We are a touring street-theatre company, and our production workshop needs a wearable mechanical arm exoskeleton for one character. The performer drives it with his own body: a frame on his shoulders carries two steel-look arms that enlarge his gestures.

1. Two sets a year, at a workshop cost of about €6,000 each.
2. Each mechanical forearm works below the performer's own, stays parallel to it, and has twice the travel of his hand.
3. Each tip carries a 2 kg prop with his elbows at his sides. Far reaches are made empty.
4. He is 1,750 mm tall. The top of his shoulder is 1,430 mm above the floor, 330 mm above his elbow; elbow to closed hand is 310 mm. Over costume, his upper arm measures 290 to 340 mm round and his forearm 290 to 310 mm.
5. His arms must swing 80° forward, spread 25° sideways and turn 40° outward. The elbow works from 40° to 105° off straight.
6. At either end of its travel the elbow must take his full strength, 60 N m, without closing on his arm.
7. With the arms hanging, the tips stay at least 75 mm off the floor.
8. No more than 23 kg without props. Average pressure on the shoulders, props included, stays under 20 kPa.
9. No nut or threaded end may project toward his trunk.
10. He must be able to free his own arms without tools. A helper lifts the frame on and off.
11. The touring crew has hand tools only, and must be able to take each arm off the body frame for transport.
12. Shows are indoors or on dry, dusty streets. There is no power supply.
13. The maker is a small metal fabrication shop with two fitters. There is no money for moulds or press tools.

# The design

**What the performer has to hold**

The tip's cross rung, where the prop hangs, lies 660 mm from its pivot. With the forearm level, 2 kg gives 2 × 9.81 × 0.66 = 13 N m. I estimate about 13.5 N m more from the arm's own weight. At a grip 312 mm from the elbow that is 26.5 / 0.312 = 85 N, well inside his 60 N m. An empty far reach takes an estimated 40 N m at the shoulder, and a prop would raise it to about 63 N m, so the brief is right to keep it empty.

The hard case for the steel is 60 N m against an elbow stop.

**Copying the forearm one storey lower**

The lower forearm must stay parallel to his own. A chain over two equal sprockets would do it, but at 40 mm radius 60 N m pulls 1,500 N, and the chain needs tensioning and guarding. A parallelogram with 312 mm sides carries the same torque with 192 N when square, and 60 / (0.312 × sin 30°) = 385 N at the straight stop, shared by two front links. It needs only tube and pins.

An axle across the elbow would pass through his arm. Each elbow therefore has separate inner and outer pivots, on uprights 135 mm apart. The forearm rails run outside these at 189 mm, and the front links outside them at 243 mm.

**How long before the tips hit the floor**

The rung at 660 mm gives 660 / 312 = 2.1 times the hand's travel. The rails end at 720 mm. Hanging on the 30° stop, the arm reaches at most 1,300 mm below the swing axis, which lies about 24 mm below the shoulder's top. That leaves about 105 mm to the floor, or about 90 mm when the arm hangs some 10° outward and its inner rail dips. A ratio of 2.5 with the same overhang would reach 1,417 mm and touch it.

**Two tubes, one inside the other**

The frame is S235 square tube: 25 × 1.2 mm for most links, and 30 × 2 mm for yoke, hangers, cross bars and tips. The large tube's 26 mm bore takes the small one, so the back legs plug into the yoke and the tips slide over the lower rails. Where they join, the bolt's washers pass through a hole in the large tube and draw the small one against its far wall. That takes up the 1 mm of play without shims.

Aluminium would be lighter, but it costs more and needs thicker walls at every pivot seat. By estimate steel meets the mass limit, so the price decides. A 20 mm tube would leave only 16 mm of flat face for a 20 mm bush flange; the 25 mm tube has 21 mm. In the outer forearm rail 60 N m gives at most about 72 MPa.

**A shoulder built outside the shoulder**

A ball joint belongs at the centre of his own shoulder, where nothing can be mounted. Four hinges outside it replace the ball: two upright axes 68 mm apart, a fore-and-aft lift axis, and a swing axis 60 mm below that. With a single upright axis the arm could turn, but its root could not follow his shoulder. The 68 mm link moves it 23 mm each way at 20°.

The link and the swivel block carry the whole arm on short bearings. I estimate 47 N m of tilt at the inner axis when he pushes on an elbow stop. In 3 mm wall that is 47 / 0.022 = 2.1 kN on a 2.5 × 14 mm land, or 61 MPa. In 1.2 mm wall the land shrinks to 0.7 mm and bears about 200 MPa, too much for a press fit in this steel. These two pieces therefore use 25 × 25 × 3 tube.

**Pivots that stay free when the bolt is tight**

Every pivot turns on a 12 mm sleeve, and its M8 bolt, screws or rod bear on the sleeve and not on the moving link. Shim rings chosen at assembly set the end play.

The eight shoulder pivots have 42CrMo4 sleeves in greased bronze bushes. The sixteen parallelogram pivots see less tilt. They have bought plastic flanged bushes that run dry on stainless sleeves, which suits dusty streets and the budget. The outer elbows, upper and lower, and all the wrists are shimmed. The inner elbows and the lower ends of the front links float 1 mm each way to absorb the width error of the welded frames.

**Two ends to the elbow's travel**

A parallelogram that goes flat can flip, and one that folds too far closes the cuffs on his arm. Both stops therefore act on the frame.

- At 30° two rubber buffers on the lower rung meet the uprights 88 mm above the lower elbow, with 60 / 0.088 / 2 = 341 N each.
- At 120° the outer forearm rail meets a 4 mm S355 plate about 55 mm from the elbow, with 60 / 0.055 = 1.1 kN.

**The side that touches him**

Each cuff is a rolled aluminium hoop, open at the front, inside one leather band with hook and loop tape. The band runs under the cuff's fixings on both sides, so its pull doesn't rest on glue. The strap peels from outboard by a 40 mm tab.

Inner pivots have sleeves tapped at both ends, with a low button head on the trunk side. Two aluminium saddles with 10 mm foam bridge the girdle bolts' heads. With 21 kg of frame and 4 kg of props, each pad carries 123 N on about 60 × 127 mm, or 16 kPa. A foam pad on the back stems bears against his spine.

There are no cables, hoses or drives.

**Making two sets a year**

Nothing needs a mould. Tubes are sawn and drilled, plates are laser-cut, and the shoulder's sleeves and bushes are turned. The forearm and lower rails are drilled loose, then welded on jig bars through their pivot holes, so heat doesn't decide the alignment. Most tubes are zinc-coated; the tips and cross bars are blackened.

M6 bolts would crush a 1.2 mm wall, so a 10 mm spacer stands inside wherever one crosses it.

**Putting it together, and taking an arm off**

1. Weld and coat the frames, then press in bushes and the fixed sleeves.
2. Join the back legs, yoke rails and cross bars; add the shoulder links, blocks and hangers.
3. Build each arm from the upper cuff downward. The upright rung is bolted last, once the pivots have settled the inner upright.
4. Hang each arm on its swing sleeve and close it with one M8 screw and nut. The same screw releases it for transport.
5. Fit saddles and pads.

**Check against the brief**

1. Cost: not costed; a set must be priced before release. Stock steel tube, bought dry bushes and the absence of moulds serve it.
2. Parallel, twice the travel: met, 2.1 times at the rung.
3. 2 kg per tip: met by estimate, with 85 N at the grip.
4. Fit: lengths met, with about 334 mm from shoulder top to elbow and 312 mm to the grip. Cuff girths are to be tested on the performer.
5. Motion: met by the frame, with 122° of swing, 218° of lift, 84° of outward swivel, and an elbow from 30° to 120°. The lift axis lies outside his shoulder, so his arm slides in its cuffs, by an estimated 35 mm at 30° of spread; this must be tried on him.
6. 60 N m on the stops: missed at his full girth when folded, and otherwise to be tested. The shoulder seats have margin: the worst, in the yoke's wall, bears 47 / 0.028 / (1.7 × 12) = 82 MPa against a yield of 235 MPa. The outer elbow's sleeve sees about 240 MPa at one edge, clamping included, and relies on the strength of drawn tube. Soft 304 yields at about 210 MPa, so the outer elbows' sleeves must be turned from quenched and tempered 42CrMo4, which can rust where stainless doesn't. At 120° the cuffs stand 14 mm apart as drawn, but at his full girth their fronts move out by an estimated 13 and 8 mm, and they touch. The stop's ear and foot must therefore sit 10 mm lower, which ends the travel at 110°; he needs 105°.
7. Floor clearance: met at rest, about 90 mm at the worst sideways angle, and 80 mm with the shoulder pads pressed flat. A hard drop that squeezes the buffers by 6° takes 16 mm more for a moment, to 64 mm. That misses the 75 mm, so the tip rails must end 15 mm shorter, and the drop is to be tested.
8. Mass: not shown. 19 to 21 kg is an estimate without the arms' foam, and its upper end is within a tenth of the 23 kg; add up every part, and weigh the first set. Shoulder pressure: met, 16 kPa, or 17 kPa at 23 kg.
9. Trunk side: missed at one place on each arm. The upper cuff's top inner nut sits in the slanted open tube end, and its rim and the stud's end stand less than 1 mm out. The inner upright's 55° slant must be sawn 3 mm higher to cover them, as 1 / cos 55° = 1.7 mm; that takes 3 mm of room at his armpit.
10. Freeing himself: to be tested. He must reach the first forearm tab with the other hand still in its cuff; if he can't, the tab must be longer. The helper's lift over his head, through about 210 × 220 mm, is to be tried in costume.
11. Arm removal with hand tools: met, one screw and nut.
12. No power supply: met. Dusty use: to be tested, since the greased shoulder bushes have no seals and will need cleaning and fresh grease. The blackened parts need oil if they get wet.
13. Maker's limits: met, no moulds or press tools.

Three points stay open. The girdle axis leans 10° and may creep round when he lets go, so it needs a drag that holds more than the 2 N m bearing on it. The shoulder has no stops of its own, so an arm drawn in or back ends on him or on the frame. Foam must cover each arm's trunk side where a drawn or creeping arm meets him, clear of the links that pass each other. This need is still missed: the places have to be found with the arms on him. The inner pivots' heads stand 8 mm out of the tubes, so the foam must stay thicker than that when pressed, and the hinges' ranges must be worked out again with it. Stops on the hinges wouldn't spare him, since the inner pivots already brush his flank when his elbows are at his sides. About 9 mm of thread stands above each girdle nut and 11 mm above each swivel nut, pointing up.

The model that follows has neither the foam on the arms' trunk side nor the girdles' drag, the shorter tip rails, the lower fold stops and the changed elbow sleeves and inner uprights yet. All six must be in it, and tried, before its release.

design.py (build123d, millimetres) builds the pieces and their assembly, and ends with product, the parts list, where each made piece names the folder of its shop programs. Part 1 of 2:

FILE: design.py
"""Wearable arm exoskeleton: a shoulder yoke, a Y-shaped back frame and two body-powered arms of square steel tube.
Each arm has four shoulder hinges and an elbow parallelogram, which repeats the hand's motion at twice the reach."""

import math
from collections import defaultdict

from build123d import *


# Square tube: the small one slides in the large one
SMALL, LARGE = 25, 30
WALL = {SMALL: 1.2, LARGE: 2}
CORNER = {SMALL: 2, LARGE: 3}
HEAVY_WALL, HEAVY_CORNER = 3, 3.5  # the small tube of the shoulder link and the swivel block, from which the whole arm hangs
BORE = {size: size - 2 * wall for size, wall in WALL.items()}
PLAY = BORE[LARGE] - SMALL  # of a small tube in a large one; its bolts draw it against one wall
END = SMALL / 2  # from a small tube's end to its last hole

# Holes
M5_HOLE, M6_HOLE, M8_HOLE = 5.5, 6.6, 8.4
M5_TAP, M6_TAP, M8_TAP = 5, 6, 8
PITCH = {M5_TAP: 0.8, M6_TAP: 1, M8_TAP: 1.25}
TAP_DRILL = {M5_TAP: 4.2, M6_TAP: 5, M8_TAP: 6.8}
TAPPED_END = 20  # of thread in each end of a tapped sleeve or spacer
NUT_ACCESS = 14  # passes the socket for an M5 nut
WASHER_HOLE = 12.5  # lets M6 washers through a large tube's wall, to bear on the small tube in it
RIVET_HOLE = 4.1
VENT = 4  # in each end of a welded rung

# At each bolt (4 N m) a spacer enters a small tube through one wall, is glued there, and stands on the other wall
# The cross bars' bolts stand bare between their thicker walls, and take 2 N m
CRUSH_D, CRUSH_WALL, CRUSH_HOLE = 10, 1.5, 10.1
CRUSH_LENGTH = SMALL - WALL[SMALL]  # sawn short rather than long: the wall springs down onto it
LONG_CRUSH_LENGTH = CRUSH_LENGTH + SMALL  # through a forearm rail and its cuff spacer; in the inner rail it is tapped, and needs no nut
CHEEK_SPACER = LARGE - WALL[LARGE]  # under each head of the hanger's screws

# All pivots: the moving link turns on a sleeve that is fast in the fixed link, and an M8 bolt (10 N m) bears on the sleeve's ends
JOURNAL = 12
BUSH_SEAT = 14  # H7
END_PLAY = 0.2
SHIM_RING_D, SHIM_RING = 18, 1  # DIN 988; chosen from 0 to 2 thick at assembly, so that the end play holds whatever the tubes measure
LEAD_IN = 0.3

# Shoulder pivots: a bronze bush, greased at assembly, is pressed right through the moving link. A wall of the link or the block is sized
# for 3 kN, 93 MPa on its narrowest land; the wearer's full strength on the elbow's stop tilts the girdle with 47 N m, or 2.1 kN
GAP = 1  # between two links
SLEEVE_D = JOURNAL - 0.08  # in H7 seats; the bush closes by up to 0.03 as it is pressed in
BUSH_D = BUSH_SEAT + 0.04
BUSH_FLANGE_D, BUSH_FLANGE = 18, GAP - END_PLAY
SLEEVE_FOOT_D = JOURNAL + 0.04  # the girdle's and the swivel's sleeve stand free, so each is pressed through both walls of its tube
THRUST_D, THRUST_BORE, THRUST = 16, 12.3, 1
JOURNAL_LENGTH = GAP + SMALL + THRUST + SHIM_RING + END_PLAY
LIFT_SLEEVE = JOURNAL_LENGTH + 2 * (LARGE - WALL[LARGE])
SWING_COLLAR_D, SWING_COLLAR = 24, 3  # drawn onto the plate with 20 N m, it stays down under 45 N m of tilt
SWING_SEAT, SWING_PILOT = 10.5, 5  # H7, in the plate
SWING_PILOT_D = SWING_SEAT - 0.04
ARM_HEAD_THICKNESS = 16  # flat bar, flush with the twin bars outside: at the shoulder, the swing screw's head lies sunk between them
SWING_JOURNAL = JOURNAL_LENGTH - SMALL + ARM_HEAD_THICKNESS

# Parallelogram pivots: a bought plastic bush in each wall runs dry on a length of stainless tube
# Shim rings locate each ladder at its outer elbow and each front link at its wrist; the other pivots have none, and float 1 each way
# The inner pivots brush the wearer's flank and thigh: they end in a button head, with no nut or open thread; their sleeves are tapped
DRY_BUSH_BORE, DRY_BUSH_LENGTH = JOURNAL + 0.06, 9  # E10, once it is pushed in
DRY_FLANGE_D, DRY_FLANGE, DRY_LEAD_IN = 20, 1, 0.8
LINK_GAP = DRY_FLANGE + SHIM_RING  # between two links
LINK_JOURNAL = SMALL + 2 * LINK_GAP + END_PLAY
LINK_SLEEVE, LINK_SLEEVE_WALL = LINK_JOURNAL + SMALL - WALL[SMALL], 1.5
LINK_SEAT = JOURNAL + 0.1  # the sleeve finds its line before it is clamped

# Yoke: lengths on the centre line, from the chest over the shoulder to the back
SHOULDER_HEIGHT = 1120
YOKE_SPACING = 270
YOKE_FRONT, YOKE_TOP, YOKE_SLOPE, YOKE_REAR = 125, 58, 94, 83
YOKE_BEND, YOKE_REAR_BEND = 45, 55
GIRDLE_AT = 25  # along the top, from its front mitre
CHEST_BAR_AT = 15  # from the front end
BACK_BAR_AT = 66  # below the rear mitre

# Back frame
SOCKET_TOP = 20  # below the rear mitre
BACK_KNEE = 128  # below the rear mitre
BACK_SOCKET = BACK_KNEE - SOCKET_TOP
BACK_BEND = 57
STEM_SPACING, STEM = 45, 223
BACK_DIAGONAL = (YOKE_SPACING - STEM_SPACING) / 2 / math.sin(math.radians(BACK_BEND))

# Shoulder saddle: an arch that bridges the head of the girdle bolt and spreads the load, 16 kPa under its foam pad
SADDLE_RADIUS, SADDLE, SADDLE_WIDTH, SADDLE_LEG = 75, 2, 56, 25
PAD, PAD_RIM, PAD_CORNER = 10, 2, 8
YOKE_CROWN = YOKE_TOP / 2 - LARGE / 2 * math.tan(math.radians(YOKE_BEND / 2))  # half of the top's underside
SADDLE_CENTRE = SADDLE_RADIUS / math.cos(math.radians(YOKE_BEND)) - YOKE_CROWN * math.tan(math.radians(YOKE_BEND))  # below that underside
SADDLE_RIVET_AT = (SADDLE_RADIUS * math.tan(math.radians(YOKE_BEND)) + SADDLE_LEG / 2
                   - YOKE_CROWN / math.cos(math.radians(YOKE_BEND)) + YOKE_TOP / 2 - YOKE_CROWN)  # from each mitre of the top

# Foam back pad
BACK_PAD_LENGTH, BACK_PAD_WIDTH, BACK_PAD, BACK_PAD_CORNER = 170, 64, 10, 8
BACK_PAD_AT = 100  # its middle, down the stem

# Shoulder
LINK_PITCH, LINK_END = 68, 16
BLOCK_PITCH = 48
CHEEK_TOP, SWING_DROP = 22, 60  # above and below the lift axis
CHEEK_SPACING = JOURNAL_LENGTH + LARGE
HANGER_SHIFT = (JOURNAL_LENGTH - SMALL) / 2 - GAP  # of the cheeks' middle from the block's, toward the thrust washer
PLATE_LENGTH, PLATE_HEIGHT, PLATE, PLATE_CORNER = 87, 40, 6, 2
PLATE_SCREWS = 18
ARM_HEAD = 20  # above and below the swing axis
TWIN_TOP = 15  # above the swing axis: with the arm unlifted, the bars' corners swing 2.7 clear under the swivel's screw

# Upper arm: heights from the elbow
UPPER_ARM = 310
TWIN_END = 10
TWIN_BOLTS = (118, 42)
UPRIGHT_TOP, UPRIGHT_END = 143, 15
UPRIGHT_SLANT = 55  # the inner upright's top falls away from the armpit
UPRIGHT_RUNG_AT, UPRIGHT_SPARE_AT = -142, -187
UPPER_CUFF_AT, UPPER_CUFF_SCREWS = 113, 32

# Parallelogram: all four sides alike
SIDE = 312
UPRIGHT_SPACING = 135
RAIL_SPACING = UPRIGHT_SPACING + 2 * (SMALL + LINK_GAP)
FRONT_LINK_SPACING = RAIL_SPACING + 2 * (SMALL + LINK_GAP)
RAIL_CLEAR = RAIL_SPACING - SMALL
TAIL = 135

# Forearm: from the elbow
FOREARM_CUFF_AT, FOREARM_CUFF_SCREWS = -145, 40
CUFF_SPACER = 80
CUFF_SHIM, CUFF_SHIM_WIDTH = LINK_GAP, 20  # between the cuff and its spacer
PLUG, PLUG_SIZE, PLUG_CORNER, PLUG_HOLE = 8, 22.4, 1, 9  # in each end of the grip, to bear the wrist rod's pull

# Lower frame and tip: from the lower elbow
LOWER_RUNG_AT, LOWER_SPARE_AT = 92, -93
LOWER_RAIL_END = -525  # inside the tip
TIP_START, TIP_END = -366, -720
TIP_BOLTS = (-387, -500)
TIP_RUNG_AT = -660

# Elbow stops, both on the steel and away from the wearer; at either one the cuffs are still free
ELBOW_RANGE = (30, 120)
BUFFER_AT, BUFFER_FACE, BUFFER_WIDTH, BUFFER_TOE = 88, 30, 20, 10  # rubber of 70 Shore A; its face meets the upright so far above the lower elbow
FOLD_STOP, FOLD_STOP_END = 4, 10
FOLD_EAR_TIP, FOLD_EAR_ROOT = 12, 32

# Cuffs: one leather band runs round a stiff hoop and under the screws on both sides. The hoop is open at the front, where the band's two ends
# lap with hook and loop tape: the strap from the inner side over the tongue from the outer side, so that it peels open from outboard.
# It fits girths of 280 to 360. The wearer's full strength puts 260 N on the lap, which holds 710 N, and 290 N when let out to 360.
# Angles run from the outer fixing (0) round the back to the inner one (180)
CUFF_D, CUFF_WIDTH = UPRIGHT_SPACING - SMALL, 55
COVER, CUFF_WALL = 1.5, 1.5
CUFF_BORE = CUFF_D - 2 * (COVER + CUFF_WALL)
HOOP_HORN = 12  # degrees ahead of each fixing
HOOP_ARC = (-HOOP_HORN, 180 + HOOP_HORN)
TAPE, TAPE_WIDTH = 0.75, 50
BACK_RADIUS, TONGUE_RADIUS = CUFF_D / 2 - COVER, 51.5  # inside the leather
STRAP_RADIUS = TONGUE_RADIUS + COVER + 2 * TAPE
TONGUE_ARC, STRAP_ARC = (194, 360 - HOOP_HORN), (HOOP_ARC[1], 270)
PULL_TAB, PULL_TAB_CORNER = 40, 20  # the strap's free end, which stands off the cuff for a gloved finger
LOOP_ARC = (TONGUE_ARC[0], STRAP_ARC[1])
HOOK_ARC = (TONGUE_ARC[0], 310)  # 37 longer than the loop tape, for drawing tight; the tongue then slides in behind the hoop's end
LINING_ARC = (-135, HOOP_ARC[1])  # its flap pads the tongue, and bears no pull
UPPER_LINING, FOREARM_LINING = 2, 5  # nylon-faced neoprene; the thicker one stands above the forearm cuff's screw heads
LINING_NOTCH, LINING_NOTCH_ARC = 14, 16  # for those heads

# Bought parts; the screws that have no locknut go in with threadlocker, and the cuffs' screws and nuts, which clamp leather, take 1.5 N m
HEX_BOLT = {6: (10, 4), 8: (13, 5.3)}  # ISO 4017: across flats, head
LOCKNUT = {5: (8, 4.7, 6.2, 7.5), 6: (10, 5.2, 7, 9.4), 8: (13, 6.8, 9.2, 12.2)}  # ISO 7040: across flats, hexagon, height, collar
WASHER = {5: (5.3, 10, 1), 6: (6.4, 12, 1.6), 8: (8.4, 16, 1.6)}  # ISO 7089: bore, outside, thickness
BUTTON = {5: (9.5, 2.75, 3), 6: (10.5, 3.3, 4), 8: (14, 4.4, 5)}  # ISO 7380: head across, head, key
STUD_D = 5  # self-clinching, flush with the sheet
RIVET_D, RIVET_HEAD_D, RIVET_RIM, RIVET_HEAD, RIVET_BULB, RIVET_MANDREL = 4, 8.4, 0.6, 1.7, 5.8, 2.45  # blind rivet 4 x 8, dome head
RIVET_GRIP = SADDLE + WALL[LARGE]
WRIST_ROD, WRIST_ROD_END = 250, 150  # its outer end, from the grip's middle; the other is screwed 17 into the inner sleeve

# On each tip, carried with the elbow at the wearer's side: with the arm's own weight, 85 N at the grip. The far reach is made empty
PAYLOAD_KG = 2
ELBOW_TORQUE = 60  # N m: a wearer's full strength against a stop

# Pose as worn: girdle, swivel, lift, swing, elbow
LEFT, RIGHT = 1, -1
POSE = {LEFT: (0, 3, 12.5, 3, 62), RIGHT: (0, 2, 14, 4, 74)}


def wall_and_corner(size, heavy):
    return (HEAVY_WALL, HEAVY_CORNER) if heavy else (WALL[size], CORNER[size])


def tube_section(size, z, heavy=False):
    """The section of a square tube that runs along Z."""
    wall, corner = wall_and_corner(size, heavy)
    with BuildSketch(Plane.XY.offset(z)) as section:
        RectangleRounded(size, size, corner)
        RectangleRounded(size - 2 * wall, size - 2 * wall, corner - wall, mode=Mode.SUBTRACT)
    return section.sketch


def on_side(size, *heights, side=1):
    """Places on a tube's +X face (side = -1: its -X face), looking out."""
    return [Plane((side * size / 2, 0, z), z_dir=(side, 0, 0)).location for z in heights]


def on_both_sides(size, *heights):
    return on_side(size, *heights) + on_side(size, *heights, side=-1)


def on_back(size, *heights, side=1):
    """Places on a tube's +Y face (side = -1: its -Y face), looking out."""
    return [Plane((0, side * size / 2, z), z_dir=(0, side, 0)).location for z in heights]


def either_side(middle, pitch):
    return middle + pitch / 2, middle - pitch / 2


def mitre_plane(z, angle):
    """A saw cut through the axis at z, rising toward +Y."""
    return Plane.XY.offset(z).rotated((angle, 0, 0))


def mitred_tube(size, length, start, end):
    with BuildPart() as tube:
        extrude(tube_section(size, -size), amount=length + 2 * size)
        split(bisect_by=mitre_plane(0, start), keep=Keep.TOP)
        split(bisect_by=mitre_plane(length, end), keep=Keep.BOTTOM)
    return tube.part


def rung(size, length):
    with BuildPart() as tube:
        extrude(tube_section(size, -length / 2), amount=length)
    return tube.part


def bolted_rung(pitch):
    with BuildPart() as tube:
        add(rung(SMALL, pitch + SMALL))
        with Locations(on_back(SMALL, *either_side(0, pitch))):
            Hole(M6_HOLE / 2)
            Hole(CRUSH_HOLE / 2, SMALL / 2)
    return tube.part


# ---------------------------------------------------------------- torso frame

def make_yoke_front():
    with BuildPart() as tube:
        add(mitred_tube(LARGE, YOKE_FRONT, 0, -YOKE_BEND / 2))
        with Locations(on_back(LARGE, CHEST_BAR_AT)):
            Hole(M6_HOLE / 2)
        with Locations(on_back(LARGE, YOKE_FRONT - SADDLE_RIVET_AT)):
            Hole(RIVET_HOLE / 2, LARGE / 2)
    return tube.part


def make_yoke_top():
    with BuildPart() as tube:
        add(mitred_tube(LARGE, YOKE_TOP, YOKE_BEND / 2, -YOKE_BEND / 2))
        with Locations(on_back(LARGE, GIRDLE_AT, side=-1)):
            CounterSinkHole(JOURNAL / 2, JOURNAL / 2 + LEAD_IN, counter_sink_angle=90)
    return tube.part


def make_yoke_slope():
    with BuildPart() as tube:
        add(mitred_tube(LARGE, YOKE_SLOPE, YOKE_BEND / 2, -YOKE_REAR_BEND / 2))
        with Locations(on_back(LARGE, SADDLE_RIVET_AT)):
            Hole(RIVET_HOLE / 2, LARGE / 2)
    return tube.part


def make_yoke_rear():
    with BuildPart() as tube:
        add(mitred_tube(LARGE, YOKE_REAR, YOKE_REAR_BEND / 2, 0))
        with Locations(on_back(LARGE, BACK_BAR_AT)):
            Hole(M6_HOLE / 2)
            Hole(WASHER_HOLE / 2, LARGE / 2)
    return tube.part


def make_back_socket():
    with BuildPart() as tube:
        add(mitred_tube(SMALL, BACK_SOCKET, 0, -BACK_BEND / 2))
        with Locations(on_side(SMALL, BACK_BAR_AT - SOCKET_TOP)):
            Hole(M6_HOLE / 2)
            Hole(CRUSH_HOLE / 2, SMALL / 2)
    return tube.part


def make_back_diagonal():
    with BuildPart() as tube:
        add(mitred_tube(SMALL, BACK_DIAGONAL, BACK_BEND / 2, BACK_BEND / 2))
    return tube.part


def make_back_stem():
    with BuildPart() as tube:
        add(mitred_tube(SMALL, STEM, -BACK_BEND / 2, 0))
        with Locations(on_side(SMALL, STEM - END)):
            Hole(M6_HOLE / 2)
            Hole(CRUSH_HOLE / 2, SMALL / 2)
    return tube.part


def make_cross_bar():
    with BuildPart() as tube:
        add(rung(LARGE, YOKE_SPACING + LARGE))
        with Locations(on_back(LARGE, *either_side(0, YOKE_SPACING))):
            Hole(M6_HOLE / 2)
    return tube.part


def make_stem_closer():
    with BuildPart() as tube:
        add(bolted_rung(STEM_SPACING))
    return tube.part


def arch(radius, thickness, width, leg, corner):
    """A strip bent round the Z axis with its crown on +X, and a straight leg at each end; radius is its outer one."""
    with BuildPart() as strip:
        with BuildSketch(Plane.XZ.rotated((0, 0, -YOKE_BEND))):
            with Locations((radius - thickness / 2, 0)):
                Rectangle(thickness, width)
        revolve(axis=Axis.Z, revolution_arc=2 * YOKE_BEND)
        with BuildSketch(Plane.YZ.rotated((0, 0, YOKE_BEND)).offset(radius)) as flat:
            Rectangle(leg, width, align=(Align.MIN, Align.CENTER))
            fillet(flat.vertices().group_by(Axis.X)[-1], corner)
        mirror(extrude(amount=-thickness), Plane.XZ)
    return strip.part


def saddle_rivets():
    """On the saddle's two legs, looking at the shoulder."""
    return [Rot(0, 0, end * YOKE_BEND) * Plane((SADDLE_RADIUS - SADDLE, end * SADDLE_LEG / 2, 0), z_dir=(-1, 0, 0)).location for end in (1, -1)]


def make_shoulder_saddle():
    with BuildPart() as saddle:
        add(arch(SADDLE_RADIUS, SADDLE, SADDLE_WIDTH, SADDLE_LEG, PAD_CORNER - PAD_RIM))
        with Locations(saddle_rivets()):
            Hole(RIVET_HOLE / 2, 2 * SADDLE)
    return saddle.part


def make_shoulder_pad():
    with BuildPart() as pad:
        add(arch(SADDLE_RADIUS - SADDLE, PAD, SADDLE_WIDTH + 2 * PAD_RIM, SADDLE_LEG + PAD_RIM, PAD_CORNER))
    return pad.part


def make_back_pad():
    with BuildPart() as pad:
        with BuildSketch():
            RectangleRounded(BACK_PAD_WIDTH, BACK_PAD_LENGTH, BACK_PAD_CORNER)
        extrude(amount=BACK_PAD)
    return pad.part


# ---------------------------------------------------------------- shoulder

def make_shoulder_link():
    with BuildPart() as tube:
        extrude(tube_section(SMALL, -LINK_END, heavy=True), amount=LINK_PITCH + 2 * LINK_END)
        with Locations(on_side(SMALL, 0, LINK_PITCH, side=-1)):
            CounterSinkHole(BUSH_SEAT / 2, BUSH_SEAT / 2 + LEAD_IN, counter_sink_angle=90)
    return tube.part


def make_swivel_block():
    with BuildPart() as tube:
        extrude(tube_section(SMALL, -END, heavy=True), amount=BLOCK_PITCH + 2 * END)
        with Locations(on_side(SMALL, 0)):
            CounterSinkHole(JOURNAL / 2, JOURNAL / 2 + LEAD_IN, counter_sink_angle=90)
        with Locations(on_back(SMALL, BLOCK_PITCH)):
            CounterSinkHole(BUSH_SEAT / 2, BUSH_SEAT / 2 + LEAD_IN, counter_sink_angle=90)
    return tube.part


def hanger_cheek(inward):
    """Z = 0 is the lift axis, +X is outboard, and the block lies on the side inward along Y."""
    with BuildPart() as tube:
        extrude(tube_section(LARGE, CHEEK_TOP), amount=-(CHEEK_TOP + SWING_DROP + PLATE_HEIGHT / 2))
        with Locations(on_back(LARGE, 0, side=inward)):
            Hole(M8_HOLE / 2)
            CounterSinkHole(JOURNAL / 2, JOURNAL / 2 + LEAD_IN, LARGE / 2, 90)
        with Locations(on_side(LARGE, *either_side(-SWING_DROP, PLATE_SCREWS))):
            Hole(M5_HOLE / 2)
            Hole(CRUSH_HOLE / 2, LARGE / 2)
    return tube.part


def make_hanger_cheek_a():
    with BuildPart() as tube:
        add(hanger_cheek(1))
    return tube.part


def make_hanger_cheek_b():
    with BuildPart() as tube:
        add(hanger_cheek(-1))
    return tube.part


def make_hanger_plate():
    with BuildPart() as plate:
        with BuildSketch():
            RectangleRounded(PLATE_LENGTH, PLATE_HEIGHT, PLATE_CORNER)
        extrude(amount=PLATE)
        with Locations((0, 0, PLATE)):
            CounterSinkHole(SWING_SEAT / 2, SWING_SEAT / 2 + 2 * LEAD_IN, counter_sink_angle=90)
        with GridLocations(CHEEK_SPACING, PLATE_SCREWS, 2, 2):
            Hole(M5_TAP / 2)
    return plate.part


# ---------------------------------------------------------------- upper arm

def make_arm_head():
    with BuildPart() as bar:
        with BuildSketch():
            Rectangle(ARM_HEAD_THICKNESS, SMALL)
        extrude(amount=ARM_HEAD, both=True)
        with Locations(on_side(ARM_HEAD_THICKNESS, 0, side=-1)):
            CounterSinkHole(BUSH_SEAT / 2, BUSH_SEAT / 2 + LEAD_IN, counter_sink_angle=90)
    return bar.part


def make_twin_bar():
    with BuildPart() as tube:
        extrude(tube_section(SMALL, TWIN_END), amount=UPPER_ARM + TWIN_TOP - TWIN_END)
        with Locations(on_back(SMALL, *TWIN_BOLTS)):
            Hole(M6_HOLE / 2)
            Hole(CRUSH_HOLE / 2, SMALL / 2)
    return tube.part


def upright_blank():
    """What both uprights share. Z = 0 is the elbow, and the rails lie on the +X side."""
    with BuildPart() as tube:
        extrude(tube_section(SMALL, UPRIGHT_TOP), amount=-(UPRIGHT_TOP + SIDE + UPRIGHT_END))
        with Locations(on_side(SMALL, 0, -SIDE)):
            Hole(M8_HOLE / 2)
            CounterSinkHole(LINK_SEAT / 2, LINK_SEAT / 2 + LEAD_IN, SMALL / 2, 90)
        with Locations(on_back(SMALL, UPRIGHT_RUNG_AT)):
            Hole(M6_HOLE / 2)
            Hole(CRUSH_HOLE / 2, SMALL / 2)
        with Locations(on_side(SMALL, *either_side(UPPER_CUFF_AT, UPPER_CUFF_SCREWS), side=-1)):
            Hole(M5_HOLE / 2, SMALL / 2)
    return tube.part


def make_outer_upright():
    with BuildPart() as tube:
        add(upright_blank())
        with Locations(on_side(SMALL, *either_side(UPPER_CUFF_AT, UPPER_CUFF_SCREWS))):
            Hole(CRUSH_HOLE / 2, SMALL / 2)
        with Locations(on_back(SMALL, *TWIN_BOLTS)):
            Hole(M6_HOLE / 2)
            Hole(CRUSH_HOLE / 2, SMALL / 2)
        with Locations(on_back(SMALL, UPRIGHT_SPARE_AT)):
            Hole(M6_HOLE / 2)
    return tube.part


SLANT_AT = UPRIGHT_TOP - SMALL / 2 * math.tan(math.radians(UPRIGHT_SLANT))


def make_inner_upright():
    with BuildPart() as tube:
        add(upright_blank())
        split(bisect_by=Plane.XY.offset(SLANT_AT).rotated((0, UPRIGHT_SLANT, 0)), keep=Keep.BOTTOM)
        with Locations(on_side(SMALL, UPPER_CUFF_AT - UPPER_CUFF_SCREWS / 2)):
            Hole(NUT_ACCESS / 2, SMALL / 2)  # the upper nut lies in the open slant
    return tube.part


def make_upright_rung():
    with BuildPart() as tube:
        add(bolted_rung(UPRIGHT_SPACING))
    return tube.part


FOLDED = math.radians(ELBOW_RANGE[1])
FOLD_EAR_AT = (SMALL / 2 - (1.5 * SMALL + FOLD_STOP) * math.cos(FOLDED)) / math.sin(FOLDED)  # above the elbow


def make_fold_stop():
    """Lies on the front twin bar, under its two bolts, with Y up from the elbow; folded, the outer forearm rail meets the ear on +X."""
    top, foot, reach = TWIN_BOLTS[0] + FOLD_STOP_END, TWIN_BOLTS[1] - FOLD_STOP_END, 1.5 * SMALL + LINK_GAP
    with BuildPart() as stop:
        with BuildSketch() as outline:
            Polygon((-SMALL / 2, foot), (SMALL / 2, foot), (SMALL / 2, FOLD_EAR_AT), (reach, FOLD_EAR_AT), (reach, FOLD_EAR_AT + FOLD_EAR_TIP),
                    (SMALL / 2, FOLD_EAR_AT + FOLD_EAR_ROOT), (SMALL / 2, top), (-SMALL / 2, top), align=None)
            fillet(outline.vertices(), PLATE_CORNER)
        extrude(amount=FOLD_STOP)
        with Locations([(0, y) for y in TWIN_BOLTS]):
            Hole(M6_HOLE / 2)
    return stop.part


# ---------------------------------------------------------------- forearm, links and lower frame

def make_forearm_rail():
    """Z = 0 is the elbow, and the front link lies on the +X side."""
    with BuildPart() as tube:
        extrude(tube_section(SMALL, TAIL), amount=-(TAIL + SIDE + END))
        with Locations(on_both_sides(SMALL, 0)):
            CounterSinkHole(BUSH_SEAT / 2, BUSH_SEAT / 2 + LEAD_IN, counter_sink_angle=90)
        with Locations(on_side(SMALL, -SIDE)):
            Hole(M8_HOLE / 2)
            CounterSinkHole(LINK_SEAT / 2, LINK_SEAT / 2 + LEAD_IN, SMALL / 2, 90)
        with Locations(on_side(SMALL, *either_side(FOREARM_CUFF_AT, FOREARM_CUFF_SCREWS))):
            Hole(CRUSH_HOLE / 2)
        with Locations(on_back(SMALL, TAIL - END)):
            Hole(M6_HOLE / 2)
            Hole(CRUSH_HOLE / 2, SMALL / 2)
    return tube.part


def make_forearm_rung():
    with BuildPart() as tube:
        add(bolted_rung(RAIL_SPACING))
    return tube.part


def make_grip():
    with BuildPart() as tube:
        add(rung(SMALL, RAIL_CLEAR))
    return tube.part


def make_grip_plug():
    with BuildPart() as plug:
        with BuildSketch():
            RectangleRounded(PLUG_SIZE, PLUG_SIZE, PLUG_CORNER)
        extrude(amount=PLUG)
        Hole(PLUG_HOLE / 2)
    return plug.part


def make_cuff_spacer():
    with BuildPart() as tube:
        add(rung(SMALL, CUFF_SPACER))
        with Locations(on_side(SMALL, *either_side(0, FOREARM_CUFF_SCREWS))):
            Hole(M6_HOLE / 2)
            Hole(CRUSH_HOLE / 2, SMALL / 2)
    return tube.part


def make_front_link():
    with BuildPart() as tube:
        extrude(tube_section(SMALL, END), amount=-(SIDE + 2 * END))
        with Locations(on_both_sides(SMALL, 0, -SIDE)):
            CounterSinkHole(BUSH_SEAT / 2, BUSH_SEAT / 2 + LEAD_IN, counter_sink_angle=90)
    return tube.part


def make_inner_lower_rail():
    """Z = 0 is the lower elbow, and the front link lies on the +X side."""
    with BuildPart() as tube:
        extrude(tube_section(SMALL, TAIL), amount=LOWER_RAIL_END - TAIL)
        with Locations(on_both_sides(SMALL, 0)):
            CounterSinkHole(BUSH_SEAT / 2, BUSH_SEAT / 2 + LEAD_IN, counter_sink_angle=90)
        with Locations(on_side(SMALL, -SIDE)):
            Hole(M8_HOLE / 2)
            CounterSinkHole(LINK_SEAT / 2, LINK_SEAT / 2 + LEAD_IN, SMALL / 2, 90)
        with Locations(on_back(SMALL, *TIP_BOLTS)):
            Hole(M6_HOLE / 2)
            Hole(CRUSH_HOLE / 2, SMALL / 2)
        with Locations(on_side(SMALL, LOWER_RUNG_AT, side=-1)):
            Hole(VENT / 2, SMALL / 2)
    return tube.part


def make_outer_lower_rail():
    with BuildPart() as tube:
        add(make_inner_lower_rail())
        with Locations(on_back(SMALL, LOWER_SPARE_AT)):
            Hole(M6_HOLE / 2)
    return tube.part


def make_lower_rung():
    with BuildPart() as tube:
        add(rung(SMALL, RAIL_CLEAR))
    return tube.part


def make_stop_buffer():
    """Seen from the side: X runs along the tail from the lower elbow, and Y up. It sits on the lower rung, its toe against the rung's front."""
    face = [Vector(along, -SMALL / 2).rotate(Axis.Z, ELBOW_RANGE[0]) for along in either_side(BUFFER_AT, BUFFER_FACE)]
    rear, front = either_side(LOWER_RUNG_AT, SMALL)
    with BuildPart() as buffer:
        with BuildSketch():
            Polygon(*face, (front - BUFFER_TOE, 0), (front, 0), (front, SMALL / 2), (rear, SMALL / 2), align=None)
        extrude(amount=BUFFER_WIDTH)
    return buffer.part


def make_tip_rail():
    with BuildPart() as tube:
        extrude(tube_section(LARGE, TIP_START), amount=TIP_END - TIP_START)
        with Locations(on_back(LARGE, *TIP_BOLTS, side=-1)):
            Hole(M6_HOLE / 2)
            Hole(WASHER_HOLE / 2, LARGE / 2)
    return tube.part


TIP_RUNG = RAIL_SPACING - LARGE


def make_tip_rung():
    with BuildPart() as tube:
        add(rung(SMALL, TIP_RUNG))
        with Locations(on_back(SMALL, *either_side(0, TIP_RUNG - 2 * END))):
            Hole(VENT / 2, SMALL / 2)
    return tube.part


# ---------------------------------------------------------------- cuffs

COVER_SLOT = (FOREARM_CUFF_SCREWS - UPPER_CUFF_SCREWS) / 2  # takes the screws of either cuff
COVER_SLOTS = either_side(0, (FOREARM_CUFF_SCREWS + UPPER_CUFF_SCREWS) / 2)

# Tongue and strap curve about one centre, and a short straight run leads from each to its end of the hoop
HORN = math.radians(HOOP_HORN)
LAP_OUT, LAP_AHEAD = (STRAP_RADIUS - TONGUE_RADIUS) / 2 / math.cos(HORN), (BACK_RADIUS - (STRAP_RADIUS + TONGUE_RADIUS) / 2) / math.sin(HORN)
LAP_CENTRE = Pos(LAP_OUT, -LAP_AHEAD)
STRAP_RUN, TONGUE_RUN = either_side(LAP_AHEAD * math.cos(HORN), 2 * LAP_OUT * math.sin(HORN))


def cuff_band(radius, thickness, arc, width=CUFF_WIDTH):
    """A strip bent round the cuff's axis, from one angle to another; radius is its inner one."""
    with BuildPart() as band:
        with BuildSketch(Plane.XZ.rotated((0, 0, arc[0]))):
            with Locations((radius + thickness / 2, 0)):
                Rectangle(thickness, width)
        revolve(axis=Axis.Z, revolution_arc=arc[1] - arc[0])
    return band.part


def cuff_hoop(screws, hole):
    with BuildPart() as hoop:
        add(cuff_band(CUFF_BORE / 2, CUFF_WALL, HOOP_ARC))
        with Locations(on_side(CUFF_D, *either_side(0, screws))):
            Hole(hole / 2)
    return hoop.part


def make_upper_cuff_hoop():
    with BuildPart() as hoop:
        add(cuff_hoop(UPPER_CUFF_SCREWS, STUD_D))
    return hoop.part


def make_forearm_cuff_hoop():
    with BuildPart() as hoop:
        add(cuff_hoop(FOREARM_CUFF_SCREWS, M6_HOLE))
    return hoop.part


def make_cuff_cover():
    with BuildPart() as cover:
        add(cuff_band(BACK_RADIUS, COVER, HOOP_ARC))
        for angle, run in zip(HOOP_ARC, (TONGUE_RUN, -STRAP_RUN)):
            with BuildSketch(Plane.XZ.rotated((0, 0, angle))):
                with Locations((BACK_RADIUS + COVER / 2, 0)):
                    Rectangle(COVER, CUFF_WIDTH)
            extrude(amount=run)
        with Locations(LAP_CENTRE):
            add(cuff_band(TONGUE_RADIUS, COVER, TONGUE_ARC))
            add(cuff_band(STRAP_RADIUS, COVER, STRAP_ARC))
        with BuildSketch(Plane(LAP_CENTRE * Rot(0, 0, STRAP_ARC[1]) * Plane.YZ.offset(STRAP_RADIUS).location)) as tab:
            Rectangle(PULL_TAB, CUFF_WIDTH, align=(Align.MIN, Align.CENTER))
            fillet(tab.vertices().group_by(Axis.X)[-1], PULL_TAB_CORNER)
        extrude(amount=COVER)
        with BuildSketch(Plane.YZ):
            with Locations([(0, z) for z in COVER_SLOTS]):
                SlotCenterToCenter(COVER_SLOT, M6_HOLE, rotation=90)
        extrude(amount=CUFF_D, both=True, mode=Mode.SUBTRACT)
    return cover.part


def make_cuff_lining():
    with BuildPart() as lining:
        add(cuff_band(CUFF_BORE / 2 - UPPER_LINING, UPPER_LINING, LINING_ARC))
    return lining.part


def make_forearm_cuff_lining():
    notch = cuff_band(CUFF_BORE / 2 - 2 * FOREARM_LINING, 3 * FOREARM_LINING, either_side(0, -LINING_NOTCH_ARC), 2 * LINING_NOTCH)
    with BuildPart() as lining:
        add(cuff_band(CUFF_BORE / 2 - FOREARM_LINING, FOREARM_LINING, LINING_ARC))
        with Locations([(0, 0, z) for z in either_side(0, CUFF_WIDTH)]), PolarLocations(0, 2):
            add(notch, mode=Mode.SUBTRACT)
    return lining.part


def make_hook_tape():
    with BuildPart() as tape:
        add(cuff_band(TONGUE_RADIUS + COVER, TAPE, HOOK_ARC, TAPE_WIDTH))
    return tape.part


def make_loop_tape():
    with BuildPart() as tape:
        add(cuff_band(STRAP_RADIUS - TAPE, TAPE, LOOP_ARC, TAPE_WIDTH))
    return tape.part


# ---------------------------------------------------------------- pivot parts, spacers and shims

def bronze_bush(through):
    """For a link so thick; the flange lies under z = 0."""
    with BuildPart() as bush:
        with BuildSketch():
            Circle(BUSH_D / 2)
        extrude(amount=through - END_PLAY)
        with BuildSketch():
            Circle(BUSH_FLANGE_D / 2)
        extrude(amount=-BUSH_FLANGE)
        Hole(JOURNAL / 2)
        rims = bush.edges().filter_by(GeomType.CIRCLE).group_by(Axis.Z)
        chamfer([*rims[-1], rims[0].sort_by(SortBy.RADIUS)[0]], LEAD_IN)
    return bush.part


def make_bush():
    with BuildPart() as bush:
        add(bronze_bush(SMALL))
    return bush.part


def make_swing_bush():
    with BuildPart() as bush:
        add(bronze_bush(ARM_HEAD_THICKNESS))
    return bush.part


def stepped_sleeve(*steps):
    """Each step is a diameter and how far it reaches from z = 0."""
    with BuildPart() as part:
        for d, length in steps:
            with BuildSketch():
                Circle(d / 2)
            extrude(amount=length)
        rims = part.edges().filter_by(GeomType.CIRCLE).group_by(Axis.Z)
        chamfer(rims[0] + rims[-1], LEAD_IN)
        Hole(M8_HOLE / 2)
    return part.part


def tapped_bar(d, length, thread):
    """Drilled right through, and tapped from each end."""
    with BuildPart() as part:
        with BuildSketch():
            Circle(d / 2)
        extrude(amount=length)
        chamfer(part.edges().filter_by(GeomType.CIRCLE), LEAD_IN)
        Hole(TAP_DRILL[thread] / 2)
        with Locations(Pos(0, 0, length), Rot(180, 0, 0)):
            CounterSinkHole(thread / 2, thread / 2 + LEAD_IN, TAPPED_END, 90)
    return part.part


def tube_length(d, wall, length):
    with BuildPart() as part:
        with BuildSketch():
            Circle(d / 2)
            Circle(d / 2 - wall, mode=Mode.SUBTRACT)
        extrude(amount=length)
    return part.part


def make_link_sleeve():
    with BuildPart() as part:
        add(tube_length(JOURNAL, LINK_SLEEVE_WALL, LINK_SLEEVE))
    return part.part


def make_tapped_sleeve():
    with BuildPart() as part:
        add(tapped_bar(JOURNAL, LINK_SLEEVE, M8_TAP))
    return part.part


def make_swivel_sleeve():
    """The journal stands on z = 0, and the foot under it ends flush with the block."""
    with BuildPart() as part:
        add(stepped_sleeve((SLEEVE_D, JOURNAL_LENGTH), (SLEEVE_FOOT_D, -SMALL)))
    return part.part


def make_girdle_sleeve():
    """The journal stands on z = 0, and the foot under it ends flush with the yoke."""
    with BuildPart() as part:
        add(stepped_sleeve((SLEEVE_D, JOURNAL_LENGTH), (SLEEVE_FOOT_D, -LARGE)))
    return part.part


def make_lift_sleeve():
    with BuildPart() as part:
        add(stepped_sleeve((SLEEVE_D, LIFT_SLEEVE)))
    return part.part


def make_swing_sleeve():
    """The journal stands on z = 0; collar and pilot lie under it."""
    with BuildPart() as part:
        add(stepped_sleeve((SLEEVE_D, SWING_JOURNAL), (SWING_COLLAR_D, -SWING_COLLAR), (SWING_PILOT_D, -SWING_COLLAR - SWING_PILOT)))
    return part.part


def make_thrust_washer():
    with BuildPart() as washer:
        with BuildSketch():
            Circle(THRUST_D / 2)
            Circle(THRUST_BORE / 2, mode=Mode.SUBTRACT)
        extrude(amount=THRUST)
    return washer.part


def make_small_crush_spacer():
    with BuildPart() as spacer:
        add(tube_length(CRUSH_D, CRUSH_WALL, CRUSH_LENGTH))
    return spacer.part


def make_long_crush_spacer():
    with BuildPart() as spacer:
        add(tube_length(CRUSH_D, CRUSH_WALL, LONG_CRUSH_LENGTH))
    return spacer.part


def make_tapped_spacer():
    with BuildPart() as spacer:
        add(tapped_bar(CRUSH_D, LONG_CRUSH_LENGTH, M6_TAP))
    return spacer.part


def make_cheek_spacer():
    with BuildPart() as spacer:
        add(tube_length(CRUSH_D, CRUSH_WALL, CHEEK_SPACER))
    return spacer.part


def make_cuff_shim():
    """Y runs along the tube that it lies on."""
    with BuildPart() as strip:
        with BuildSketch():
            RectangleRounded(CUFF_SHIM_WIDTH, CUFF_WIDTH, PLATE_CORNER)
        extrude(amount=CUFF_SHIM)
        with GridLocations(0, FOREARM_CUFF_SCREWS, 1, 2):
            Hole(M6_HOLE / 2)
    return strip.part


# ---------------------------------------------------------------- bought parts

def make_hex_bolt(d, length):
    flats, head = HEX_BOLT[d]
    with BuildPart() as bolt:
        with BuildSketch():
            RegularPolygon(flats / 2, 6, major_radius=False)
        extrude(amount=head)
        Cylinder(d / 2, length, align=(Align.CENTER, Align.CENTER, Align.MAX))
    return bolt.part


def make_locknut(d):
    flats, body, height, collar = LOCKNUT[d]
    with BuildPart() as nut:
        with BuildSketch():
            RegularPolygon(flats / 2, 6, major_radius=False)
        extrude(amount=body)
        with Locations((0, 0, (body + height) / 2)):
            Cone(collar / 2, 0.85 * collar / 2, height - body)
        Hole(d / 2)
    return nut.part


def make_washer(d):
    bore, outside, thickness = WASHER[d]
    with BuildPart() as washer:
        with BuildSketch():
            Circle(outside / 2)
            Circle(bore / 2, mode=Mode.SUBTRACT)
        extrude(amount=thickness)
    return washer.part


def make_button_screw(d, length):
    across, height, key = BUTTON[d]
    with BuildPart() as screw:
        with BuildSketch(Plane.XZ):
            with BuildLine():
                Polyline((0.4 * d, height), (0, height), (0, -length), (d / 2, -length), (d / 2, 0), (across / 2, 0), (across / 2, 0.15 * height))
                RadiusArc((across / 2, 0.15 * height), (0.4 * d, height), -across / 2)
            make_face()
        revolve(axis=Axis.Z)
        with BuildSketch(Plane.XY.offset(height)):
            RegularPolygon(key / 2, 6, major_radius=False)
        extrude(amount=-0.6 * height, mode=Mode.SUBTRACT)
    return screw.part


def make_stud(length):
    with BuildPart() as stud:
        Cylinder(STUD_D / 2, length, align=(Align.CENTER, Align.CENTER, Align.MIN))
        chamfer(stud.edges().sort_by(Axis.Z)[-1], 0.6)
    return stud.part


def make_flanged_bush():
    """The flange seats on z = 0."""
    with BuildPart() as bush:
        with BuildSketch():
            Circle(BUSH_SEAT / 2)
        extrude(amount=DRY_FLANGE - DRY_BUSH_LENGTH)
        chamfer(bush.edges().sort_by(Axis.Z)[0], DRY_LEAD_IN / 2)
        with BuildSketch():
            Circle(DRY_FLANGE_D / 2)
        extrude(amount=DRY_FLANGE)
        Hole(DRY_BUSH_BORE / 2)
        chamfer(bush.edges().group_by(Axis.Z)[-1].sort_by(SortBy.RADIUS)[0], LEAD_IN)
    return bush.part


def make_shim_ring():
    with BuildPart() as ring:
        with BuildSketch():
            Circle(SHIM_RING_D / 2)
            Circle(JOURNAL / 2 + 0.03, mode=Mode.SUBTRACT)
        extrude(amount=SHIM_RING)
    return ring.part


def make_blind_rivet():
    """As set, with the stub of its mandrel in it."""
    tail = -RIVET_GRIP - RIVET_D
    with BuildPart() as rivet:
        with BuildSketch(Plane.XZ):
            with BuildLine():
                Polyline((RIVET_HEAD_D / 2, RIVET_RIM), (RIVET_HEAD_D / 2, 0), (RIVET_D / 2, 0), (RIVET_D / 2, -RIVET_GRIP),
                         (RIVET_BULB / 2, -RIVET_GRIP), (RIVET_D / 2, tail), (0, tail), (0, RIVET_HEAD), (RIVET_MANDREL / 2, RIVET_HEAD))
                RadiusArc((RIVET_MANDREL / 2, RIVET_HEAD), (RIVET_HEAD_D / 2, RIVET_RIM), RIVET_HEAD_D)
            make_face()
        revolve(axis=Axis.Z)
        with Locations((0, 0, RIVET_HEAD)):
            Hole(RIVET_MANDREL / 2, RIVET_HEAD - RIVET_RIM)
    return rivet.part


def make_wrist_rod():
    with BuildPart() as rod:
        Cylinder(M8_TAP / 2, WRIST_ROD, align=(Align.CENTER, Align.CENTER, Align.MAX))
        chamfer(rod.edges().filter_by(GeomType.CIRCLE), 0.6)
    return rod.part


# ---------------------------------------------------------------- where every copy lies, and how it gets there

X, Y, Z = Vector(1, 0, 0), Vector(0, 1, 0), Vector(0, 0, 1)
ACROSS = Rot(0, 90, 0)  # lays a tube from side to side
places, bodies, joins = defaultdict(list), defaultdict(list), []


def way(frame, direction):
    """A direction of a frame, in the product's coordinates."""
    return (frame * Pos(direction)).position - frame.position


def axis_at(frame, point, direction):
    """A frame at a point of another, with its Z along a direction."""
    return frame * Plane(point, z_dir=direction).location


def lying_on(tube, out, distance, z=0):
    """The place of a flat piece along a tube: its Z looks along out, and its Y along the tube."""
    return tube * Plane(out * distance + Z * z, x_dir=Z.cross(out), z_dir=out).location


def facing(side):
    """Turns a tube about its length, so that its +X face looks to that side."""
    return Rot(0, 0, 0 if side > 0 else 180)


def copy(piece, body, place):
    places[piece].append(place)
    name = f"{piece}-{len(places[piece])}"
    bodies[body].append(name)
    return name


def put(steps, piece, body, place, direction=Z, travel=40, then=None):
    """Adds a copy and its step. It comes from a direction of its own frame; "then" is a sideways move further out."""
    name = copy(piece, body, place)
    if not steps:
        steps.append({"put": [name]})
    elif then is None:
        steps.append({"put": [name], "from": way(place, direction), "travel": travel})
    else:
        steps.append({"put": [name], "path": [way(place, direction) * travel, then]})
    return name


def put_group(steps, name, group, direction=Z, travel=40, then=None):
    move = {} if not steps else {"from": direction, "travel": travel} if then is None else {"path": [direction * travel, then]}
    steps += [{"group": name, "steps": group}, {"put": ["@" + name], **move}]


def weld(*chain):
    """Arc welds, from each copy to the next."""
    joins.extend([a, b, "weld"] for a, b in zip(chain, chain[1:]))


def bolt(steps, body, d, length, face, then=None, washers=1):
    """A hexagon bolt and its washers on a face whose Z looks out."""
    for k in range(washers):
        put(steps, f"Washer M{d}", body, face * Pos(0, 0, k * WASHER[d][2]), travel=15, then=then)
    return put(steps, f"Bolt M{d}x{length}", body, face * Pos(0, 0, washers * WASHER[d][2]), travel=length + 2, then=then)


def button(steps, body, d, length, face, then=None, washer=True):
    """A button head screw and its washer on a face whose Z looks out."""
    if washer:
        put(steps, f"Washer M{d}", body, face, travel=15, then=then)
        face = face * Pos(0, 0, WASHER[d][2])
    return put(steps, f"Button screw M{d}x{length}", body, face, travel=length + 2, then=then)


def locknut(steps, body, d, face):
    put(steps, f"Washer M{d}", body, face, travel=30)
    return put(steps, f"Locknut M{d}", body, face * Pos(0, 0, WASHER[d][2]), travel=30)


def far_side(face, depth):
    return face * Pos(0, 0, -depth) * Rot(180, 0, 0)


def crush_spacers(steps, body, tube, place, out, *heights):
    """Glues spacers into the holes in a small tube's face that looks along out; a bolt keeps each in line until it has set."""
    for z in heights:
        spacer = put(steps, "Small crush spacer", body, lying_on(place, out, -BORE[SMALL] / 2, z), travel=SMALL + 5)
        joins.append([spacer, tube, "glue"])

def put_rung(steps, piece, body, place, pitch):
    """A bolted rung that comes from its +Y side, and the spacer in each of its ends."""
    crush_spacers(steps, body, put(steps, piece, body, place * ACROSS, Y), place * ACROSS, Y, *either_side(0, pitch))


def through_bolt(steps, body, length, face, grip, washers=1):
    """An M6 bolt and its locknut, through tubes that are stacked grip deep."""
    bolt(steps, body, 6, length, face, washers=washers)
    locknut(steps, body, 6, far_side(face, grip))


def press_bush(steps, body, link, pivot, piece="Bush"):
    """A pivot's frame lies on the fixed link's face, with Z toward the moving link."""
    joins.append([put(steps, piece, body, pivot * Pos(0, 0, GAP), -Z, SMALL + 5), link, "press"])


def press_sleeve(steps, body, tube, pivot, piece):
    """It is pressed through both walls, until its foot meets the anvil that the tube lies on."""
    joins.append([put(steps, piece, body, pivot, travel=LARGE + 5), tube, "press"])


def thrust(steps, body, pivot, journal=JOURNAL_LENGTH):
    """The thrust washer and the shim ring of a shoulder pivot; gives the face that the bolt clamps."""
    end = pivot * Pos(0, 0, journal)
    put(steps, "Thrust washer", body, end * Pos(0, 0, -END_PLAY - SHIM_RING - THRUST))
    put(steps, "Shim ring", body, end * Pos(0, 0, -END_PLAY - SHIM_RING))
    return end


def dry_bushes(steps, body, tube, pivot):
    """They are pushed in by hand, one from each side of the moving tube."""
    outside = pivot * Pos(0, 0, LINK_GAP + SMALL)
    for face in (outside, far_side(outside, SMALL)):
        joins.append([put(steps, "Flanged bush", body, face, travel=DRY_BUSH_LENGTH + 5), tube, "press"])


def link_sleeve(steps, body, pivot, inner):
    put(steps, "Tapped sleeve" if inner else "Link sleeve", body, pivot * Pos(0, 0, LINK_JOURNAL - LINK_SLEEVE), travel=LINK_SLEEVE + 2)


def outer_ring(steps, body, pivot):
    put(steps, "Shim ring", body, pivot * Pos(0, 0, LINK_GAP + SMALL + DRY_FLANGE), travel=15)


def link_bolt(steps, body, pivot, inner, then):
    """An inner pivot has a short screw in each end of its sleeve: one clamps it to the fixed tube, and the other keeps the moving tube on."""
    foot, end = far_side(pivot, SMALL), pivot * Pos(0, 0, LINK_JOURNAL)
    if inner:
        bolt(steps, body, 8, 16, foot, then)
        button(steps, body, 8, 16, end)
    else:
        bolt(steps, body, 8, 70, foot, then)
        locknut(steps, body, 8, end)


def elbow_pins(steps, body, outer, inner, then):
    """Pins a ladder to the uprights: shim rings locate it on the outer side, and the inner side floats."""
    put(steps, "Shim ring", body, outer, Y)
    for pivot in (outer, inner):
        link_sleeve(steps, body, pivot, pivot is inner)
    outer_ring(steps, body, outer)
    for pivot in (outer, inner):
        link_bolt(steps, body, pivot, pivot is inner, then)


# The wearer faces -X. In the torso's frame X is his left, Y his back, and Z = 0 the yoke's centre line at the girdle bolts.
TORSO = Pos(0, 0, SHOULDER_HEIGHT) * Rot(0, 0, -90)


def yoke_frames(side):
    """Front, top, slope and rear of a yoke rail: Z runs toward the back, Y toward the wearer."""
    top = TORSO * Pos(side * YOKE_SPACING / 2, 0, 0) * Rot(YOKE_BEND + YOKE_REAR_BEND - 180, 0, 0) * Pos(0, 0, -GIRDLE_AT)
    slope = top * Pos(0, 0, YOKE_TOP) * Rot(-YOKE_BEND, 0, 0)
    return top * Rot(YOKE_BEND, 0, 0) * Pos(0, 0, -YOKE_FRONT), top, slope, slope * Pos(0, 0, YOKE_SLOPE) * Rot(-YOKE_REAR_BEND, 0, 0)


def arm_frames(side, pose):
    """A frame on each axis of an arm. From the swing down they lie midway between the uprights, and the links hang along -Z."""
    girdle_turn, swivel_turn, lift_turn, swing_turn, elbow_turn = pose
    girdle = yoke_frames(side)[1] * Pos(0, -LARGE / 2, GIRDLE_AT) * Rot(90, 0, 0) * Rot(0, 0, side * girdle_turn)
    swivel = girdle * Pos(side * LINK_PITCH, 0, 0) * Rot(0, 0, side * swivel_turn)
    lift = swivel * Pos(side * BLOCK_PITCH, 0, -SMALL / 2) * Rot(0, -side * lift_turn, 0)
    inboard = LARGE / 2 + PLATE + SWING_COLLAR + GAP + SMALL / 2 + UPRIGHT_SPACING / 2
    swing = lift * Pos(-side * inboard, side * HANGER_SHIFT, -SWING_DROP) * Rot(-swing_turn, 0, 0)
    upright = swing * Pos(0, 0, -UPPER_ARM)
    elbow = upright * Rot(-elbow_turn, 0, 0)
    return {"girdle": girdle, "swivel": swivel, "lift": lift, "swing": swing, "upright": upright, "elbow": elbow,
            "lower": upright * Pos(0, 0, -SIDE) * Rot(-elbow_turn, 0, 0), "wrist": elbow * Pos(0, 0, -SIDE) * Rot(elbow_turn, 0, 0)}


NAME = {LEFT: "left", RIGHT: "right"}
FRAMES = {side: arm_frames(side, POSE[side]) for side in NAME}
marks = {}  # copies that joins, stops and loads name


def torso_half(side):
    front, top, slope, rear = yoke_frames(side)
    steps, leg = [], []
    rail = [put(steps, "Yoke front", "frame", front)]
    rail += [put(steps, piece, "frame", place) for piece, place in (("Yoke top", top), ("Yoke slope", slope), ("Yoke rear", rear))]
    weld(*rail)
    press_sleeve(steps, "frame", rail[1], FRAMES[side]["girdle"], "Girdle sleeve")
    socket = rear * Pos(0, -PLAY / 2, SOCKET_TOP) * Rot(0, 0, side * 90)
    diagonal = socket * Pos(0, 0, BACK_SOCKET) * Rot(-BACK_BEND, 0, 0)
    stem = diagonal * Pos(0, 0, BACK_DIAGONAL) * Rot(BACK_BEND, 0, 0)
    back = [put(leg, piece, "frame", place) for piece, place in (("Back socket", socket), ("Back diagonal", diagonal), ("Back stem", stem))]
    weld(*back)
    crush_spacers(leg, "frame", back[0], socket, X, BACK_BAR_AT - SOCKET_TOP)
    crush_spacers(leg, "frame", back[2], stem, X, STEM - END)
    put_group(steps, f"{NAME[side]} back leg", leg, way(rear, Z), YOKE_REAR)
    marks[side, "back"] = back
    return steps


def middle(side_frame):
    """A frame of the left yoke rail, moved to the wearer's middle."""
    return side_frame * Pos(-YOKE_SPACING / 2, 0, 0)


FRONT, _, _, REAR = map(middle, yoke_frames(LEFT))
STEM_TOP = REAR * Pos(0, -PLAY / 2, BACK_KNEE + BACK_DIAGONAL * math.cos(math.radians(BACK_BEND)))


def torso(steps):
    for side in NAME:
        put_group(steps, f"{NAME[side]} yoke rail", torso_half(side), way(TORSO, side * X), 100)
    # The back bar's bolts bear on the sockets, through the yoke's wall; all heads face the wearer, and lie lower than the pads
    for frame, seat, washers in ((REAR * Pos(0, 0, BACK_BAR_AT), (SMALL - PLAY) / 2, 2), (FRONT * Pos(0, 0, CHEST_BAR_AT), LARGE / 2, 1)):
        put(steps, "Cross bar", "frame", frame * Pos(0, -LARGE, 0) * ACROSS, -Y)
        for x in either_side(0, YOKE_SPACING):
            through_bolt(steps, "frame", 75, axis_at(frame, (x, seat, 0), Y), seat + 1.5 * LARGE, washers)
    closer = STEM_TOP * Pos(0, 0, STEM - END)
    put_rung(steps, "Stem closer", "frame", closer * Pos(0, -SMALL, 0) * facing(-1), STEM_SPACING)
    for x in either_side(0, STEM_SPACING):
        through_bolt(steps, "frame", 65, axis_at(closer, (x, SMALL / 2, 0), Y), 2 * SMALL)


def pads(steps):
    """The girdle bolt stays captive over its saddle; a spanner reaches its head from the side."""
    for side in NAME:
        centre = yoke_frames(side)[1] * Plane((0, LARGE / 2 + SADDLE_CENTRE, YOKE_TOP / 2), x_dir=-Y, z_dir=X).location
        saddle = put(steps, "Shoulder saddle", "frame", centre, -side * Z, 100, Z * 150)
        for face in saddle_rivets():
            put(steps, "Blind rivet", "frame", centre * face, travel=15)
        joins.append([put(steps, "Shoulder pad", "frame", centre, -X, 30), saddle, "glue"])
    pad = put(steps, "Back pad", "frame", STEM_TOP * Pos(0, SMALL / 2, BACK_PAD_AT) * Rot(-90, 0, 0))
    joins.extend([pad, marks[side, "back"][2], "glue"] for side in NAME)


def shoulder(steps, side):
    name, frames = NAME[side], FRAMES[side]
    girdle, swivel, lift = frames["girdle"], frames["swivel"], frames["lift"]
    outward = lambda frame, z: frame * Plane((0, 0, z), x_dir=Z, z_dir=side * X).location

    group = []
    link = put(group, "Shoulder link", f"{name} shoulder link", outward(girdle, GAP + SMALL / 2))
    for pivot in (girdle, swivel):
        press_bush(group, f"{name} shoulder link", link, pivot)
    put_group(steps, f"{name} shoulder link", group, way(girdle, Z), 40)
    outside = thrust(steps, "frame", girdle)
    bolt(steps, "frame", 8, 80, far_side(girdle, LARGE))
    locknut(steps, "frame", 8, outside)

    body, group = f"{name} swivel block", []
    block = put(group, "Swivel block", body, outward(swivel, -SMALL / 2))
    pivot = axis_at(lift, (0, -side * (SMALL / 2 + GAP), 0), side * Y)
    press_bush(group, body, block, pivot)
    press_sleeve(group, body, block, swivel, "Swivel sleeve")
    put_group(steps, body, group, way(swivel, -Z), 40)
    outside = thrust(steps, body, swivel)
    button(steps, body, 8, 75, far_side(swivel, SMALL), washer=False)  # the twin bars swing close under this head
    locknut(steps, body, 8, outside)

    body = f"{name} hanger"
    centre = lift * Pos(0, side * HANGER_SHIFT, 0)
    between = centre * facing(side)
    put(steps, "Lift sleeve", body, pivot * Pos(0, 0, WALL[LARGE] - LARGE), travel=LIFT_SLEEVE)
    thrust(steps, body, pivot)
    for piece, y in (("Hanger cheek A", -1), ("Hanger cheek B", 1)):
        place = between * Pos(0, y * CHEEK_SPACING / 2, 0)
        cheek = put(steps, piece, body, place, y * Y)
        for z in either_side(-SWING_DROP, PLATE_SCREWS):
            joins.append([put(steps, "Cheek spacer", body, lying_on(place, X, -BORE[LARGE] / 2, z), travel=LARGE + 5), cheek, "glue"])
    behind = axis_at(centre, (0, (CHEEK_SPACING + LARGE) / 2, 0), Y)
    bolt(steps, body, 8, 110, behind)
    locknut(steps, body, 8, far_side(behind, CHEEK_SPACING + LARGE))
    put(steps, "Hanger plate", body, between * Plane((-LARGE / 2, 0, -SWING_DROP), x_dir=Y, z_dir=-X).location, travel=20)
    for y in either_side(0, CHEEK_SPACING):
        for z in either_side(-SWING_DROP, PLATE_SCREWS):
            button(steps, body, 5, 35, axis_at(between, (LARGE / 2, y, z), X), washer=False)


def cuff(body, kind, lining, place, side):
    """Both tapes are sewn to the flat leather band. Band and lining are then glued to the hoop; their front parts stay free."""
    place = place * Rot(0, 0 if side > 0 else 180, 0)
    steps = []
    hoop = put(steps, f"{kind} cuff hoop", body, place)
    if kind == "Upper":  # flush studs leave nothing hard against the biceps
        for s, length in ((1, 40), (-1, 12)):
            for z in either_side(0, UPPER_CUFF_SCREWS):
                stud = put(steps, f"Stud M5x{length}", body, axis_at(place, (s * CUFF_BORE / 2, 0, z), s * X), -Z, length + 2)
                joins.append([stud, hoop, "press"])
    sewn = []
    band = put(sewn, "Cuff cover", body, place)
    for tape in ("Hook tape", "Loop tape"):
        joins.append([put(sewn, tape, body, place * LAP_CENTRE, Z, CUFF_WIDTH), band, "sew"])
    steps += [{"group": f"{body} band", "steps": sewn}, {"put": [f"@{body} band"], "in_place": "wound"}]
    joins.extend([strip, hoop, "glue"] for strip in (band, put(steps, lining, body, place, Z, CUFF_WIDTH + 5)))
    return steps


def swing_pivot(side):
    return axis_at(FRAMES[side]["swing"], (side * (UPRIGHT_SPACING / 2 + SMALL / 2 + GAP), 0, 0), -side * X)


def upper_arm(steps, side):
    body, frame = f"{NAME[side]} upper arm", FRAMES[side]["upright"]
    outer, inner = (frame * Pos(s * UPRIGHT_SPACING / 2, 0, 0) * facing(s) for s in (side, -side))
    twin = []
    head = put(twin, "Arm head", body, outer * Pos((SMALL - ARM_HEAD_THICKNESS) / 2, 0, UPPER_ARM) * facing(-1))
    bar_places = [outer * Pos(0, y * SMALL, 0) * facing(y) for y in (1, -1)]
    bars = [put(twin, "Twin bar", body, place, Y) for place in bar_places]
    weld(bars[0], head, bars[1])  # by TIG, with the arc kept on the solid head
    press_bush(twin, body, head, swing_pivot(side), "Swing bush")
    for bar, place in zip(bars, bar_places):
        crush_spacers(twin, body, bar, place, Y, *TWIN_BOLTS)

    at_cuff = frame * Pos(0, 0, UPPER_CUFF_AT)
    put_group(steps, f"{NAME[side]} upper cuff", cuff(body, "Upper", "Cuff lining", at_cuff, side))
    for piece, upright, bolts in (("Outer upright", outer, TWIN_BOLTS), ("Inner upright", inner, ())):
        marks[side, piece] = put(steps, piece, body, upright, X)
        crush_spacers(steps, body, marks[side, piece], upright, Y, *bolts, UPRIGHT_RUNG_AT)
    crush_spacers(steps, body, marks[side, "Outer upright"], outer, X, *either_side(UPPER_CUFF_AT, UPPER_CUFF_SCREWS))
    for s, nut_seat in ((side, SMALL), (-side, WALL[SMALL])):
        for z in either_side(0, UPPER_CUFF_SCREWS):
            locknut(steps, body, 5, axis_at(at_cuff, (s * (CUFF_D / 2 + nut_seat), 0, z), s * X))
    put_group(steps, f"{NAME[side]} twin bars", twin, way(outer, X), 40)
    front = -1.5 * SMALL - FOLD_STOP
    stop = frame * Plane((side * UPRIGHT_SPACING / 2, front + FOLD_STOP * (side > 0), 0), x_dir=side * X, z_dir=-side * Y).location
    marks[side, "fold stop"] = put(steps, "Fold stop", body, stop, side * Z)
    for z in TWIN_BOLTS:
        through_bolt(steps, body, 90, axis_at(frame, (side * UPRIGHT_SPACING / 2, front, z), -Y), 3 * SMALL + FOLD_STOP, washers=0)
